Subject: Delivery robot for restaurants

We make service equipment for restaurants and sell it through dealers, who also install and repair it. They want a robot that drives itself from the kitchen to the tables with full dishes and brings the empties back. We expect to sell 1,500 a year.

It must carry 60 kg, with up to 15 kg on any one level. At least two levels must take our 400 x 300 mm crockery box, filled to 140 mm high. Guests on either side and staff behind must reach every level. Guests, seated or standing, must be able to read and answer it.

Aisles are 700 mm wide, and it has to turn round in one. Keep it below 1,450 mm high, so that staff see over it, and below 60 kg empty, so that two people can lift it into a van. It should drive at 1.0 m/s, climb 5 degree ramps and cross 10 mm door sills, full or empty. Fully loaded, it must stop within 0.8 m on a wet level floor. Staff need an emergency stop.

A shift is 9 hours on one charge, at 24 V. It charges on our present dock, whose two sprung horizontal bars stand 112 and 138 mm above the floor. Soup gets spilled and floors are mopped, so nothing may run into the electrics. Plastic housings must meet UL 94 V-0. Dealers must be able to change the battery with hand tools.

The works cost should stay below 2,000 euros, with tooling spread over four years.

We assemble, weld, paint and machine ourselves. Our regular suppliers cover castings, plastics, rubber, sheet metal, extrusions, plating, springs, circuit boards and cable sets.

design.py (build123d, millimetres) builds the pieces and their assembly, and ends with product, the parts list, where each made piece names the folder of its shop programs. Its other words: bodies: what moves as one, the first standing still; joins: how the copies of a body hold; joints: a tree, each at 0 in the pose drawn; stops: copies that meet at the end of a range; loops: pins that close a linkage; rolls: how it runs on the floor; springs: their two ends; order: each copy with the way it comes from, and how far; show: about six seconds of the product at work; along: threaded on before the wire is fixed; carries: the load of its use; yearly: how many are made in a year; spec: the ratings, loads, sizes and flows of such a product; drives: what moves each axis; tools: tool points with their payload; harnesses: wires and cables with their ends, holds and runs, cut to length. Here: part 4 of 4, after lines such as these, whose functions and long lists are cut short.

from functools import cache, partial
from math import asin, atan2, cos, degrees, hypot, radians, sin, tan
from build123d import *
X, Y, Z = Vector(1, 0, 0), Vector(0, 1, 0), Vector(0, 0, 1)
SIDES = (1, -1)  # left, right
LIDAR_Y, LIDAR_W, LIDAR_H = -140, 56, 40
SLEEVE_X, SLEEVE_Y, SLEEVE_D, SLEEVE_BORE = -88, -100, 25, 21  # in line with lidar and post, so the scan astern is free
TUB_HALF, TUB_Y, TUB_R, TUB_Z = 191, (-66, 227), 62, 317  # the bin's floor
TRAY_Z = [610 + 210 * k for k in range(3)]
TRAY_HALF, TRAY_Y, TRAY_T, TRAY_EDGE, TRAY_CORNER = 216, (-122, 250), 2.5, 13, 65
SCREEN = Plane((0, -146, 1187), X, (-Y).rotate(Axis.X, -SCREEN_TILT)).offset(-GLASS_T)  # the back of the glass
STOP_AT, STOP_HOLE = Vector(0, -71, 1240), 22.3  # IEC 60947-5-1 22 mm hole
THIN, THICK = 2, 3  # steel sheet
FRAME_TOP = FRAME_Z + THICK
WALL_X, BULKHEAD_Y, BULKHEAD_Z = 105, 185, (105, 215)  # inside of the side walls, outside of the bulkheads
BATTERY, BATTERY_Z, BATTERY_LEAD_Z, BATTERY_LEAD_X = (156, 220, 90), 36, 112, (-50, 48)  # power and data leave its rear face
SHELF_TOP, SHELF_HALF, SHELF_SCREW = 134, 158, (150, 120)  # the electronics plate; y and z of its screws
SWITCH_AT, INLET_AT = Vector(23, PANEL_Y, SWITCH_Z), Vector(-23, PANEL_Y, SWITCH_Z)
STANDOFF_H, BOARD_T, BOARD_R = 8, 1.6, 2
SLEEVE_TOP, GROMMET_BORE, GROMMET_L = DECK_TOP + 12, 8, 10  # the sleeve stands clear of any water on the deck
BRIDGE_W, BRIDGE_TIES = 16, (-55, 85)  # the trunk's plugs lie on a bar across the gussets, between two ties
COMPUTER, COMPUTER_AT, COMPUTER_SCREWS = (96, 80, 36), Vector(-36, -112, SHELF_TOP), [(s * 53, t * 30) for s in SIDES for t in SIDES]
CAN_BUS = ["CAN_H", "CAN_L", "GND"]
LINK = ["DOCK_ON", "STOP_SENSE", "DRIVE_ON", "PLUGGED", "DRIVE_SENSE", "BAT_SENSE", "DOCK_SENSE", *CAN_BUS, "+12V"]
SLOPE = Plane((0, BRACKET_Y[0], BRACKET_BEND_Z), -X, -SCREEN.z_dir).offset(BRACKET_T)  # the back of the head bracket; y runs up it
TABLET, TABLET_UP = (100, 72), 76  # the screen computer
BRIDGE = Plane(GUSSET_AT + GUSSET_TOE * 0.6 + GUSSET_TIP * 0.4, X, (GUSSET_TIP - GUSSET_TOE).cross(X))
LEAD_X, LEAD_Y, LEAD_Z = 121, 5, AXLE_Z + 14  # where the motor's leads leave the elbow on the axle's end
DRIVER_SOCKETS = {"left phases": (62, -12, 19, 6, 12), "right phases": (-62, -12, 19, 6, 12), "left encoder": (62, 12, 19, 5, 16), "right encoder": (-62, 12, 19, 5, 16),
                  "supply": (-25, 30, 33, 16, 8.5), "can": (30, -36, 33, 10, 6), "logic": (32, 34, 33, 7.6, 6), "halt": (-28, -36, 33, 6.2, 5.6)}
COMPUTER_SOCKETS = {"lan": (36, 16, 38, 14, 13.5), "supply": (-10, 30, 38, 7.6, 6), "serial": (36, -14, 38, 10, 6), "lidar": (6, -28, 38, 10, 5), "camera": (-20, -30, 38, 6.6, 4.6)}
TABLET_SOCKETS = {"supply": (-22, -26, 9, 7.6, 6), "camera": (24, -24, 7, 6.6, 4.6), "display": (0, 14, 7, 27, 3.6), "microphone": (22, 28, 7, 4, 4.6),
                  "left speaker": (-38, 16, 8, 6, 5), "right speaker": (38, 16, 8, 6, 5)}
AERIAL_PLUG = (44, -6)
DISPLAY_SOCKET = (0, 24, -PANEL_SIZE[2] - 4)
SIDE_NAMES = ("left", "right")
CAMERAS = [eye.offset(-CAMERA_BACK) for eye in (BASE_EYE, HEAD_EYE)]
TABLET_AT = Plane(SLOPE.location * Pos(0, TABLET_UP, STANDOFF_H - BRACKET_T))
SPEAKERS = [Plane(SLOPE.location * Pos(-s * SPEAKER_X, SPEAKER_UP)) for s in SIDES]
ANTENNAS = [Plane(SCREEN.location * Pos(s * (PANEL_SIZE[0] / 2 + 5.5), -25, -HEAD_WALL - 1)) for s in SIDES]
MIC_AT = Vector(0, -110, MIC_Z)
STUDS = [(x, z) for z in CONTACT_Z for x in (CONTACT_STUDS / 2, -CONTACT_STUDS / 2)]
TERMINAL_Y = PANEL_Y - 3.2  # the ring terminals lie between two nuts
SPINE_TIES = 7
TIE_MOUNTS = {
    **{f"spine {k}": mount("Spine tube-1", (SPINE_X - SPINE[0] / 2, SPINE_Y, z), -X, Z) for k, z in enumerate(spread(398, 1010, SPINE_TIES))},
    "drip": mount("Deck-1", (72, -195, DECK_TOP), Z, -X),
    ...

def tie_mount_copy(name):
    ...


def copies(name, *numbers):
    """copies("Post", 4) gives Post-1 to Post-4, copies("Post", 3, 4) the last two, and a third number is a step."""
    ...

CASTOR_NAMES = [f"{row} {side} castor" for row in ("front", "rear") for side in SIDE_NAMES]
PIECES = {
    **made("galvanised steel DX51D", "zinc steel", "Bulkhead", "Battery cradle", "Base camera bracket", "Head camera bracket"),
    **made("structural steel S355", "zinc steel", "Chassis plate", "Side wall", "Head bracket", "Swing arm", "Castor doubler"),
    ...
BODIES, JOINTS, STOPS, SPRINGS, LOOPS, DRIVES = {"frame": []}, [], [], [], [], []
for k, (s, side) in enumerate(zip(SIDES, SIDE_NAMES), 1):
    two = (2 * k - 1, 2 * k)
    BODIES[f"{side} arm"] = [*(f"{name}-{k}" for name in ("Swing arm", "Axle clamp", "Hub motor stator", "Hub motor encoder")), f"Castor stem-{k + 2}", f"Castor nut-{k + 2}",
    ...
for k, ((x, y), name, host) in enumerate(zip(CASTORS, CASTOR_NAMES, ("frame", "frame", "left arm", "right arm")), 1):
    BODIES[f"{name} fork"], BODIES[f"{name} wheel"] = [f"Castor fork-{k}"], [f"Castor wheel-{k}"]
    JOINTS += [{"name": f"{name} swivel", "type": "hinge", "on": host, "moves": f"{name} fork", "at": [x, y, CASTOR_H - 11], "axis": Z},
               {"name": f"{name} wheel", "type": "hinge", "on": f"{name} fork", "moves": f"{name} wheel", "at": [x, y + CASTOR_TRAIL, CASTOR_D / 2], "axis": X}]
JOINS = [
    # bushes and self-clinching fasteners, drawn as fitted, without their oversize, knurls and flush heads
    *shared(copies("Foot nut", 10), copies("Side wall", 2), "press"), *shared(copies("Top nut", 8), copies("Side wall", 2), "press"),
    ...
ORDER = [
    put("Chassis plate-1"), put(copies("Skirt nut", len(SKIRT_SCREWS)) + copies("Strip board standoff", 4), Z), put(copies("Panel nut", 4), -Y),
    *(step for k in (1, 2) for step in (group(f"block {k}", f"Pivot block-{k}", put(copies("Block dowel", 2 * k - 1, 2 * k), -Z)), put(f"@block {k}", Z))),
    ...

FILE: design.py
# ---------------------------------------------------------------- wiring
# 25.6 V   battery, behind its own 30 A fuse: XT60 to the power board, where each of three branches has its fuse; its gauge reports charge and current on CAN.
#          Battery plugs and fuses stand at the board's rear edge, behind the service panel, whose leads let it come 120 off.
# VDRIVE   fuse 25 A, relay K1 30 A: wheel driver, 11 A at rated torque and 27 A at peak; each motor has three phases (MR30), and an encoder and Hall sensors (PH 7)
#          The driver is precharged through 47 ohm. The controller reads VDRIVE: it closes K1 onto a full bus only, and won't drive if K1 has stuck.
# +24V     rocker switch, fuse 3 A: both converters, the driver's logic, the relay coils and the stop loop, which the controller reads
# Stop     One contact opens the driver's quick-stop input, so the motors brake. The other drops K1 1.3 to 2.3 s later, and the driver then
#          shorts the windings. Switched off, the robot is pushed freely. There is no friction brake.
# +12V_BASE  converter U1, 3 A: navigation computer 1.2 A (it feeds the lidar and the base camera); +12V behind 0.5 A: controller and lights
# +12V_HEAD  converter U2, 3 A: screen computer 1.2 A (it feeds the display, head camera, speakers and microphone)
# Charging 6 A, fuse 7.5 A: socket through a diode, dock contacts through relay K2 and a diode. The charger's plug grounds the socket's third pin, which holds K1 off.

def socket(copy, plane, table, name, plug, **more):
    x, y, z, w, h = table[name]
    lengthwise = w > h or plug.endswith(" 2")
    return {"on": copy, "by": plug, "at": plane.from_local_coords((x, y, z)), "out": plane.z_dir, "row": plane.x_dir if lengthwise else plane.y_dir, **more}


on_driver = partial(socket, "Motor driver-1", Plane.XY.offset(SHELF_TOP), DRIVER_SOCKETS)
on_computer = partial(socket, "Navigation computer-1", Plane(COMPUTER_AT, X, Z), COMPUTER_SOCKETS)
on_tablet = partial(socket, "Screen computer-1", TABLET_AT, TABLET_SOCKETS)


def on_board(copy, ref, **more):
    return {"board": copy, "ref": ref, **more}


on_power, on_controller = partial(on_board, "Power board-1"), partial(on_board, "Controller board-1")


def end(copy, by, point, out, row=X, **more):
    return {"on": copy, "by": by, "at": Vector(point), "out": out, "row": row, **more}


def tie(name, d, along=1, **more):
    """A cable tie round a bundle of diameter d on one of the mounts."""
    plane = TIE_MOUNTS[name][1]
    return {"tie": tie_mount_copy(name), "at": plane.from_local_coords((0, 0, 4.7 + d / 2)), "along": plane.y_dir * along, **more}


def wires(nets, size, colours, amps=0.1, a="a", b="b"):
    """Pin to pin."""
    return [[net, f"{a}.{k}", f"{b}.{k}", f"{size} {colour}", amps] for k, (net, colour) in enumerate(zip(nets, colours.split()), 1)]


def lead(name, after, a, b, way, holds=(), cover=None, **cores):
    """A harness without branches."""
    run = {"via": ["a", *(list(p) if isinstance(p, (tuple, Vector)) else p for p in way), "b"], **({"cover": cover} if cover else {})}
    return {"name": name, "after": after, "ends": {"a": a, "b": b}, "holds": dict(holds), "runs": [run], **cores}


def ready_made(kind, d, amps):
    return [{"kind": kind, "d": d, "from": "a", "to": "b", "amps": amps}]


def in_head(x, up, back):
    return list(SLOPE.from_local_coords((-x, up, back)))


def at_deck(plug, aside, way, **more):
    """One half of a plug pair on the trunk bridge, where the body parts from the base."""
    return {"by": plug, "at": BRIDGE.from_local_coords((sum(BRIDGE_TIES) / 2, aside, THIN + 7)), "out": X * way, "row": BRIDGE.z_dir, **more}


def bridge_tie(k, **more):
    return {"tie": "Trunk bridge-1", "at": BRIDGE.from_local_coords((BRIDGE_TIES[k], 0, THIN + 4)), "along": X, **more}


def from_battery(k, pitch):
    return end("Battery-1", "lead", (BATTERY_LEAD_X[k], BATTERY[1] / 2 + 2, BATTERY_LEAD_Z), Y, pitch=pitch)


BASE_WIRED, SPINE_WIRED, HEAD_WIRED = "Camera bracket screw-1", "Head bracket screw-1", "Bezel screw-1"
HARNESSES = [
    lead("Battery lead", BASE_WIRED, from_battery(0, 5), on_power("J1", keyed="male plug"), [36, "t", 140, (-52, 180, 140), (-56, 194, 170), (-58, 178, 189)],
         {"t": tie("battery", 9)}, "sleeve", wires=wires(["GND", "BAT+"], "AWG12 silicone", "black red", 25)),
    lead("Battery gauge lead", BASE_WIRED, from_battery(1, 2), on_power("J9", keyed="green housing"), [140, (48, 168, 118), (50, 184, 152)], cover="twisted", wires=wires(CAN_BUS, "AWG26", "yellow green black")),
    lead("Driver supply", BASE_WIRED, on_power("J2", keyed="female plug"), on_driver("supply", "XT60"), [105], wires=wires(["GND", "VDRIVE"], "AWG12 silicone", "black red", 25)),
    lead("Driver logic supply", BASE_WIRED, on_power("J8", keyed="reaches its own socket only"), on_driver("logic", "JST XH 2", keyed="orange housing"), [70], wires=wires(["+24V", "GND"], "AWG24", "orange black", 0.2)),
    lead("Board link", BASE_WIRED, on_power("J7"), on_controller("J1"), [85, "t", 100], {"t": tie("link", 5.5)}, "twisted",
         wires=wires(LINK, "AWG26", "blue orange white violet grey pink brown yellow green black red", 0.3)),
    lead("CAN lead", BASE_WIRED, on_controller("J2"), on_driver("can", "JST XH 3", keyed="yellow housing"), [75], cover="twisted",
         wires=wires(CAN_BUS, "AWG26", "yellow green black")),
    lead("Serial lead", BASE_WIRED, on_controller("J3"), on_computer("serial", "JST XH 3", keyed="white housing"), [75], cover="twisted",
         wires=wires(["TX>RX", "RX>TX", "GND"], "AWG26", "white blue black")),
    lead("Left strip lead", BASE_WIRED, on_controller("J6", keyed="white housing"), on_board("Strip LED board-1", "J1"), [90, (100, -134, 178), (113, -142, 177), "t", 80],
         {"t": tie("left strip", 3)}, "sleeve", wires=wires(["+12V", "LAMP3>GND"], "AWG26", "red blue")),
    lead("Right strip lead", BASE_WIRED, on_controller("J5", keyed="red housing"), on_board("Strip LED board-2", "J1"), [105, (53, -162, 162), (56, -184, 135), "t", 105, "u", 110],
         {"t": tie("right strip 1", 3), "u": tie("right strip 2", 3)}, "sleeve", wires=wires(["+12V", "LAMP2>GND"], "AWG26", "red blue")),
    lead("Base camera lead", BASE_WIRED, on_computer("camera", "JST GH 4"), end("Depth camera-1", "JST GH 4", CAMERAS[0].origin, -CAMERAS[0].z_dir), [88, "t", 96],
         {"t": tie("base camera", 2.4)}, cables=ready_made("USB cable", 2.4, 0.4)),
    lead("Lidar lead", "Top frame screw-1", on_computer("lidar", "JST PH 4"), end("Lidar-1", "JST PH 4", (0, LIDAR_Y, FRAME_TOP), -Z, keyed="label"), [80], cover="twisted",
         wires=wires(["+5V", "TX>RX", "RX>TX", "GND"], "AWG26", "red white green black", 0.4)),
    lead("Switch lead", BASE_WIRED, on_power("J3"), end("Power switch-1", "spade 4.8", SWITCH_AT - Y * 12, -Y, pitch=7), [210, (36, 190, 168), (70, 212, 140), (88, 214, 172), (50, 200, 192)],
         wires=wires(["VFUSED", "+24V"], "AWG20", "red orange", 2)),
    {"name": "Charging leads", "after": BASE_WIRED,
     "ends": {"in": on_power("J4"), "socket": end("Charge socket-1", "solder", INLET_AT - Y * 14, -Y, pitch=4),
              **{name: end(f"Contact stud-{k + 1}", "ring M4", (STUDS[k][0], TERMINAL_Y, STUDS[k][1]), X, -Y) for name, k in (("minus", 1), ("plus", 3))}},
     "holds": {"fork": {"at": [-48, BULKHEAD_Y + 18, 190], "along": X}, "t": tie("dock", 5)},
     "runs": [{"via": ["in", 200, [0, 190, 168], [-45, 208, 138], [-84, 206, 164], "fork"], "cover": "sleeve"}, ["fork", 46, "socket"], ["fork", 95, "t", 44, "plus"], ["t", 62, "minus"]],
     "wires": [*wires(["CHARGER", "GND"], "AWG18", "red black", 6, "in", "socket"), ["PLUGGED", "in.5", "socket.3", "AWG22 violet", 0.1],
               ["DOCK", "in.3", "plus.1", "AWG18 brown", 6], ["GND", "in.4", "minus.1", "AWG18 black", 6]]},
    {"name": "Base trunk", "after": "Top frame screw-1",
     "ends": {"base": on_power("J5"), "head": on_power("J6"), "lamp": on_controller("J4", keyed="blue housing"),
              "computer": on_computer("supply", "JST XH 2", keyed="white housing"), "lan": on_computer("lan", "RJ45"), "halt": on_driver("halt", "JST PA 2", keyed="yellow housing"),
              "deck": at_deck("Micro-Fit 2x4", -7, -1, mates="Spine trunk.deck"), "deck lan": at_deck("RJ45", 5, -1, mates="Spine trunk.deck lan")},
     "holds": {**{f"d{k}": tie(f"driver {k}", 4.5) for k in (1, 2)}, "c": tie("computer", 5.5), "wall": tie("trunk", 8), "bridge": bridge_tie(0, after="Trunk grommet-1"),
               "grommet": {"by": "Trunk grommet-1", "at": [SLEEVE_X, SLEEVE_Y, SLEEVE_TOP - 2], "along": Z, "after": "Trunk grommet-1"}},
     "runs": [["base", 58, "d1", 74, "d2", 60, "c", 105, "wall"], ["head", 50, "d1"], ["d2", 90, "computer"], ["lamp", 90, "c"], ["halt", 55, "c"], ["lan", 130, "wall"],
              {"via": ["wall", 90, "grommet", 85, "bridge"], "cover": "braid"}, ["bridge", 65, "deck"], ["bridge", 50, "deck lan"]],
     "wires": [*wires(["+12V_BASE", "GND"], "AWG22", "red black", 1.5, "base", "computer"), *wires(["STOP_OUT", "STOP_BACK", "GND", "+12V_HEAD"], "AWG22", "yellow orange black red", 1.5, "head", "deck"),
               ["+12V", "lamp.1", "deck.5", "AWG24 red", 0.1], ["LAMP1", "lamp.2", "deck.6", "AWG24 blue", 0.1],
               ["HALT_OUT", "halt.1", "deck.7", "AWG24 white", 0.1], ["HALT_BACK", "halt.2", "deck.8", "AWG24 grey", 0.1]],
     "cables": [{"kind": "Cat6 slim patch cable", "d": 3.8, "from": "lan", "to": "deck lan", "amps": 0.1}]},
    {"name": "Spine trunk", "after": SPINE_WIRED,
     "ends": {"deck": at_deck("Micro-Fit 2x4", -7, 1, mates="Base trunk.deck"), "deck lan": at_deck("RJ45", 5, 1, mates="Base trunk.deck lan"),
              "ring": on_board("Ring LED board-1", "J1", after="Column screw-1"), "screen": on_tablet("supply", "JST XH 2"),
              "screen lan": end("Screen computer-1", "RJ45", TABLET_AT.from_local_coords((0, -TABLET[1] / 2, 9)), -TABLET_AT.y_dir),
              "stop": end("Emergency stop button-1", "ferrule", STOP_AT + (0, -19, -10), -Z, pitch=3.5)},
     "holds": {"bridge": bridge_tie(1), "drip": tie("drip", 8), **{f"s{k}": tie(f"spine {k}", 8) for k in range(SPINE_TIES)}},  # the trunk dips below its plugs, as a drip loop
     "runs": [["deck", 65, "bridge"], ["deck lan", 50, "bridge"],
              {"via": ["bridge", 168, [124, -140, 330], "drip", 148, "s0", 103, "s1", 103, "s2", 103, "s3", 103, "s4", 103, "s5", 103, "s6"], "cover": "braid"},
              ["s3", 90, "ring"], ["s6", 85, "screen lan"], ["s6", 120, "screen"], {"via": ["s6", 290, in_head(36, 40, 32), in_head(58, 105, 30), "stop"], "cover": "sleeve"}],
     "wires": [*wires(["STOP_OUT", "STOP_BACK"], "AWG22", "yellow orange", 0.1, "deck", "stop"), ["GND", "deck.3", "screen.2", "AWG22 black", 1.5], ["+12V_HEAD", "deck.4", "screen.1", "AWG22 red", 1.5],
               ["+12V", "deck.5", "ring.1", "AWG24 red", 0.1], ["LAMP1>GND", "deck.6", "ring.2", "AWG24 blue", 0.1],
               ["HALT_OUT", "deck.7", "stop.3", "AWG24 white", 0.1], ["HALT_BACK", "deck.8", "stop.4", "AWG24 grey", 0.1]],
     "cables": [{"kind": "Cat6 slim extension cable", "d": 3.8, "from": "deck lan", "to": "screen lan", "amps": 0.1}]},
    lead("Head camera lead", SPINE_WIRED, on_tablet("camera", "JST GH 4"), end("Depth camera-2", "JST GH 4", CAMERAS[1].origin, -CAMERAS[1].z_dir),
         [95, in_head(-24, 36, 31), in_head(-17, 20, 14), in_head(-6, 15, -1)], cables=ready_made("USB cable", 2.4, 0.4)),
    lead("Display lead", HEAD_WIRED, on_tablet("display", "DF13 20"), end("Display-1", "DF13 20", SCREEN.from_local_coords(DISPLAY_SOCKET), -SCREEN.z_dir, -X), [84],
         cables=ready_made("LVDS and touch data cable", 3.5, 0.6)),
    lead("Microphone lead", HEAD_WIRED, on_tablet("microphone", "JST GH 2"), end("Microphone-1", "lead", MIC_AT + Y * 4, Y, pitch=2), [75, "t", 95, (-22, -92, 1268)],
         {"t": {"by": "tape", "on": "Head bracket-1", "at": in_head(-30, 164, 1), "along": SLOPE.y_dir}}, "twisted", wires=wires(["MIC", "GND"], "AWG28", "red black")),
]
for k, (s, side) in enumerate(zip(SIDES, SIDE_NAMES), 1):
    stator, name = f"Hub motor stator-{k}", side.capitalize()
    HARNESSES += [
        lead(f"{name} motor phases", BASE_WIRED, end(stator, "lead", (s * LEAD_X, -LEAD_Y, LEAD_Z), Z, pitch=3), on_driver(f"{side} phases", "MR30", keyed="reaches its own side only"),
             [115, "t", 148, (s * 96, -80, 178), (s * 70, -45, 194)], {"t": tie(f"{side} phases", 7)}, "braid", wires=wires("UVW", "AWG16 silicone", "yellow green blue", 10)),
        lead(f"{name} motor encoder", BASE_WIRED, end(stator, "lead", (s * LEAD_X, LEAD_Y, LEAD_Z), Z, pitch=1.2), on_driver(f"{side} encoder", "JST PH 7", keyed="reaches its own side only"),
             [110, "t", 148, (s * 97, 80, 178), (s * 68, 45, 194)], {"t": tie(f"{side} encoder", 4.5)}, "braid",
             wires=wires(["+5V", "GND", "ENC_A", "ENC_B", "HALL_U", "HALL_V", "HALL_W"], "AWG26 flex", "red black white grey yellow green blue")),
        lead(f"{name} speaker lead", SPINE_WIRED, end(f"Speaker-{k}", "lead", SPEAKERS[k - 1].from_local_coords((s * 10, -16, 9)), -SLOPE.y_dir, pitch=2),
             on_tablet(f"{side} speaker", "JST PH 2", keyed="reaches its own side only"), [55], cover="twisted", wires=wires(["SPK+", "SPK-"], "AWG26", "red black", 0.9)),
        lead(f"{name} antenna lead", HEAD_WIRED, end(f"Antenna-{k}", "lead", ANTENNAS[k - 1].origin, SLOPE.z_dir),
             end("Screen computer-1", "U.FL", TABLET_AT.from_local_coords((-s * AERIAL_PLUG[0], AERIAL_PLUG[1], BOARD_T + 1.2)), SLOPE.z_dir, SLOPE.y_dir, exit=X * s, keyed="reaches its own side only"),
             [100], cables=ready_made("coax", 1.13, 0.1)),
    ]

LOAD_AT = [[0, sum(TRAY_Y) / 2, z + TRAY_T] for z in TRAY_Z] + [[0, sum(TUB_Y) / 2, TUB_Z]]
CARRIERS, LEVEL_KG = [*copies("Tray", 3), "Bin-1"], 15


def swivelled(angle):
    return {f"{name} swivel": angle for name in CASTOR_NAMES}


product = {
    "name": "Restaurant food delivery robot",
    "yearly": 1500,
    "pieces": PIECES, "bodies": BODIES, "joins": JOINS, "joints": JOINTS, "stops": STOPS, "springs": SPRINGS, "loops": LOOPS, "drives": DRIVES,
    "rolls": {"along": -Y, "wheels": [[f"{side} wheel", f"Drive tyre-{k}"] for k, side in enumerate(SIDE_NAMES, 1)]
              + [[f"{name} wheel", f"Castor wheel-{k}"] for k, name in enumerate(CASTOR_NAMES, 1)]},
    "tools": [{"on": name, "at": point, "payload_kg": LEVEL_KG} for name, point in zip(CARRIERS, LOAD_AT)],
    "carries": [{"on": CARRIERS, "newtons": 590}],
    "order": ORDER, "harnesses": HARNESSES,
    "show": [{"light": True, "seconds": 0.4}, {"move": {"roll": 800}, "seconds": 2.8},
             {"move": {"roll": 720, **swivelled(180)}, "seconds": 0.8}, {"move": {"roll": -80}, "seconds": 1.8}, {"move": {"roll": 0, **swivelled(360)}, "seconds": 0.7}],
    "spec": {"size": [445, 503, 1302], "grams": 45000, "volts": 24, "watts": 65, "run_hours": 9,
             "loads": [{"on": name, "newtons": 150, "way": -Z, "at": point} for name, point in zip(CARRIERS, LOAD_AT)]},
}
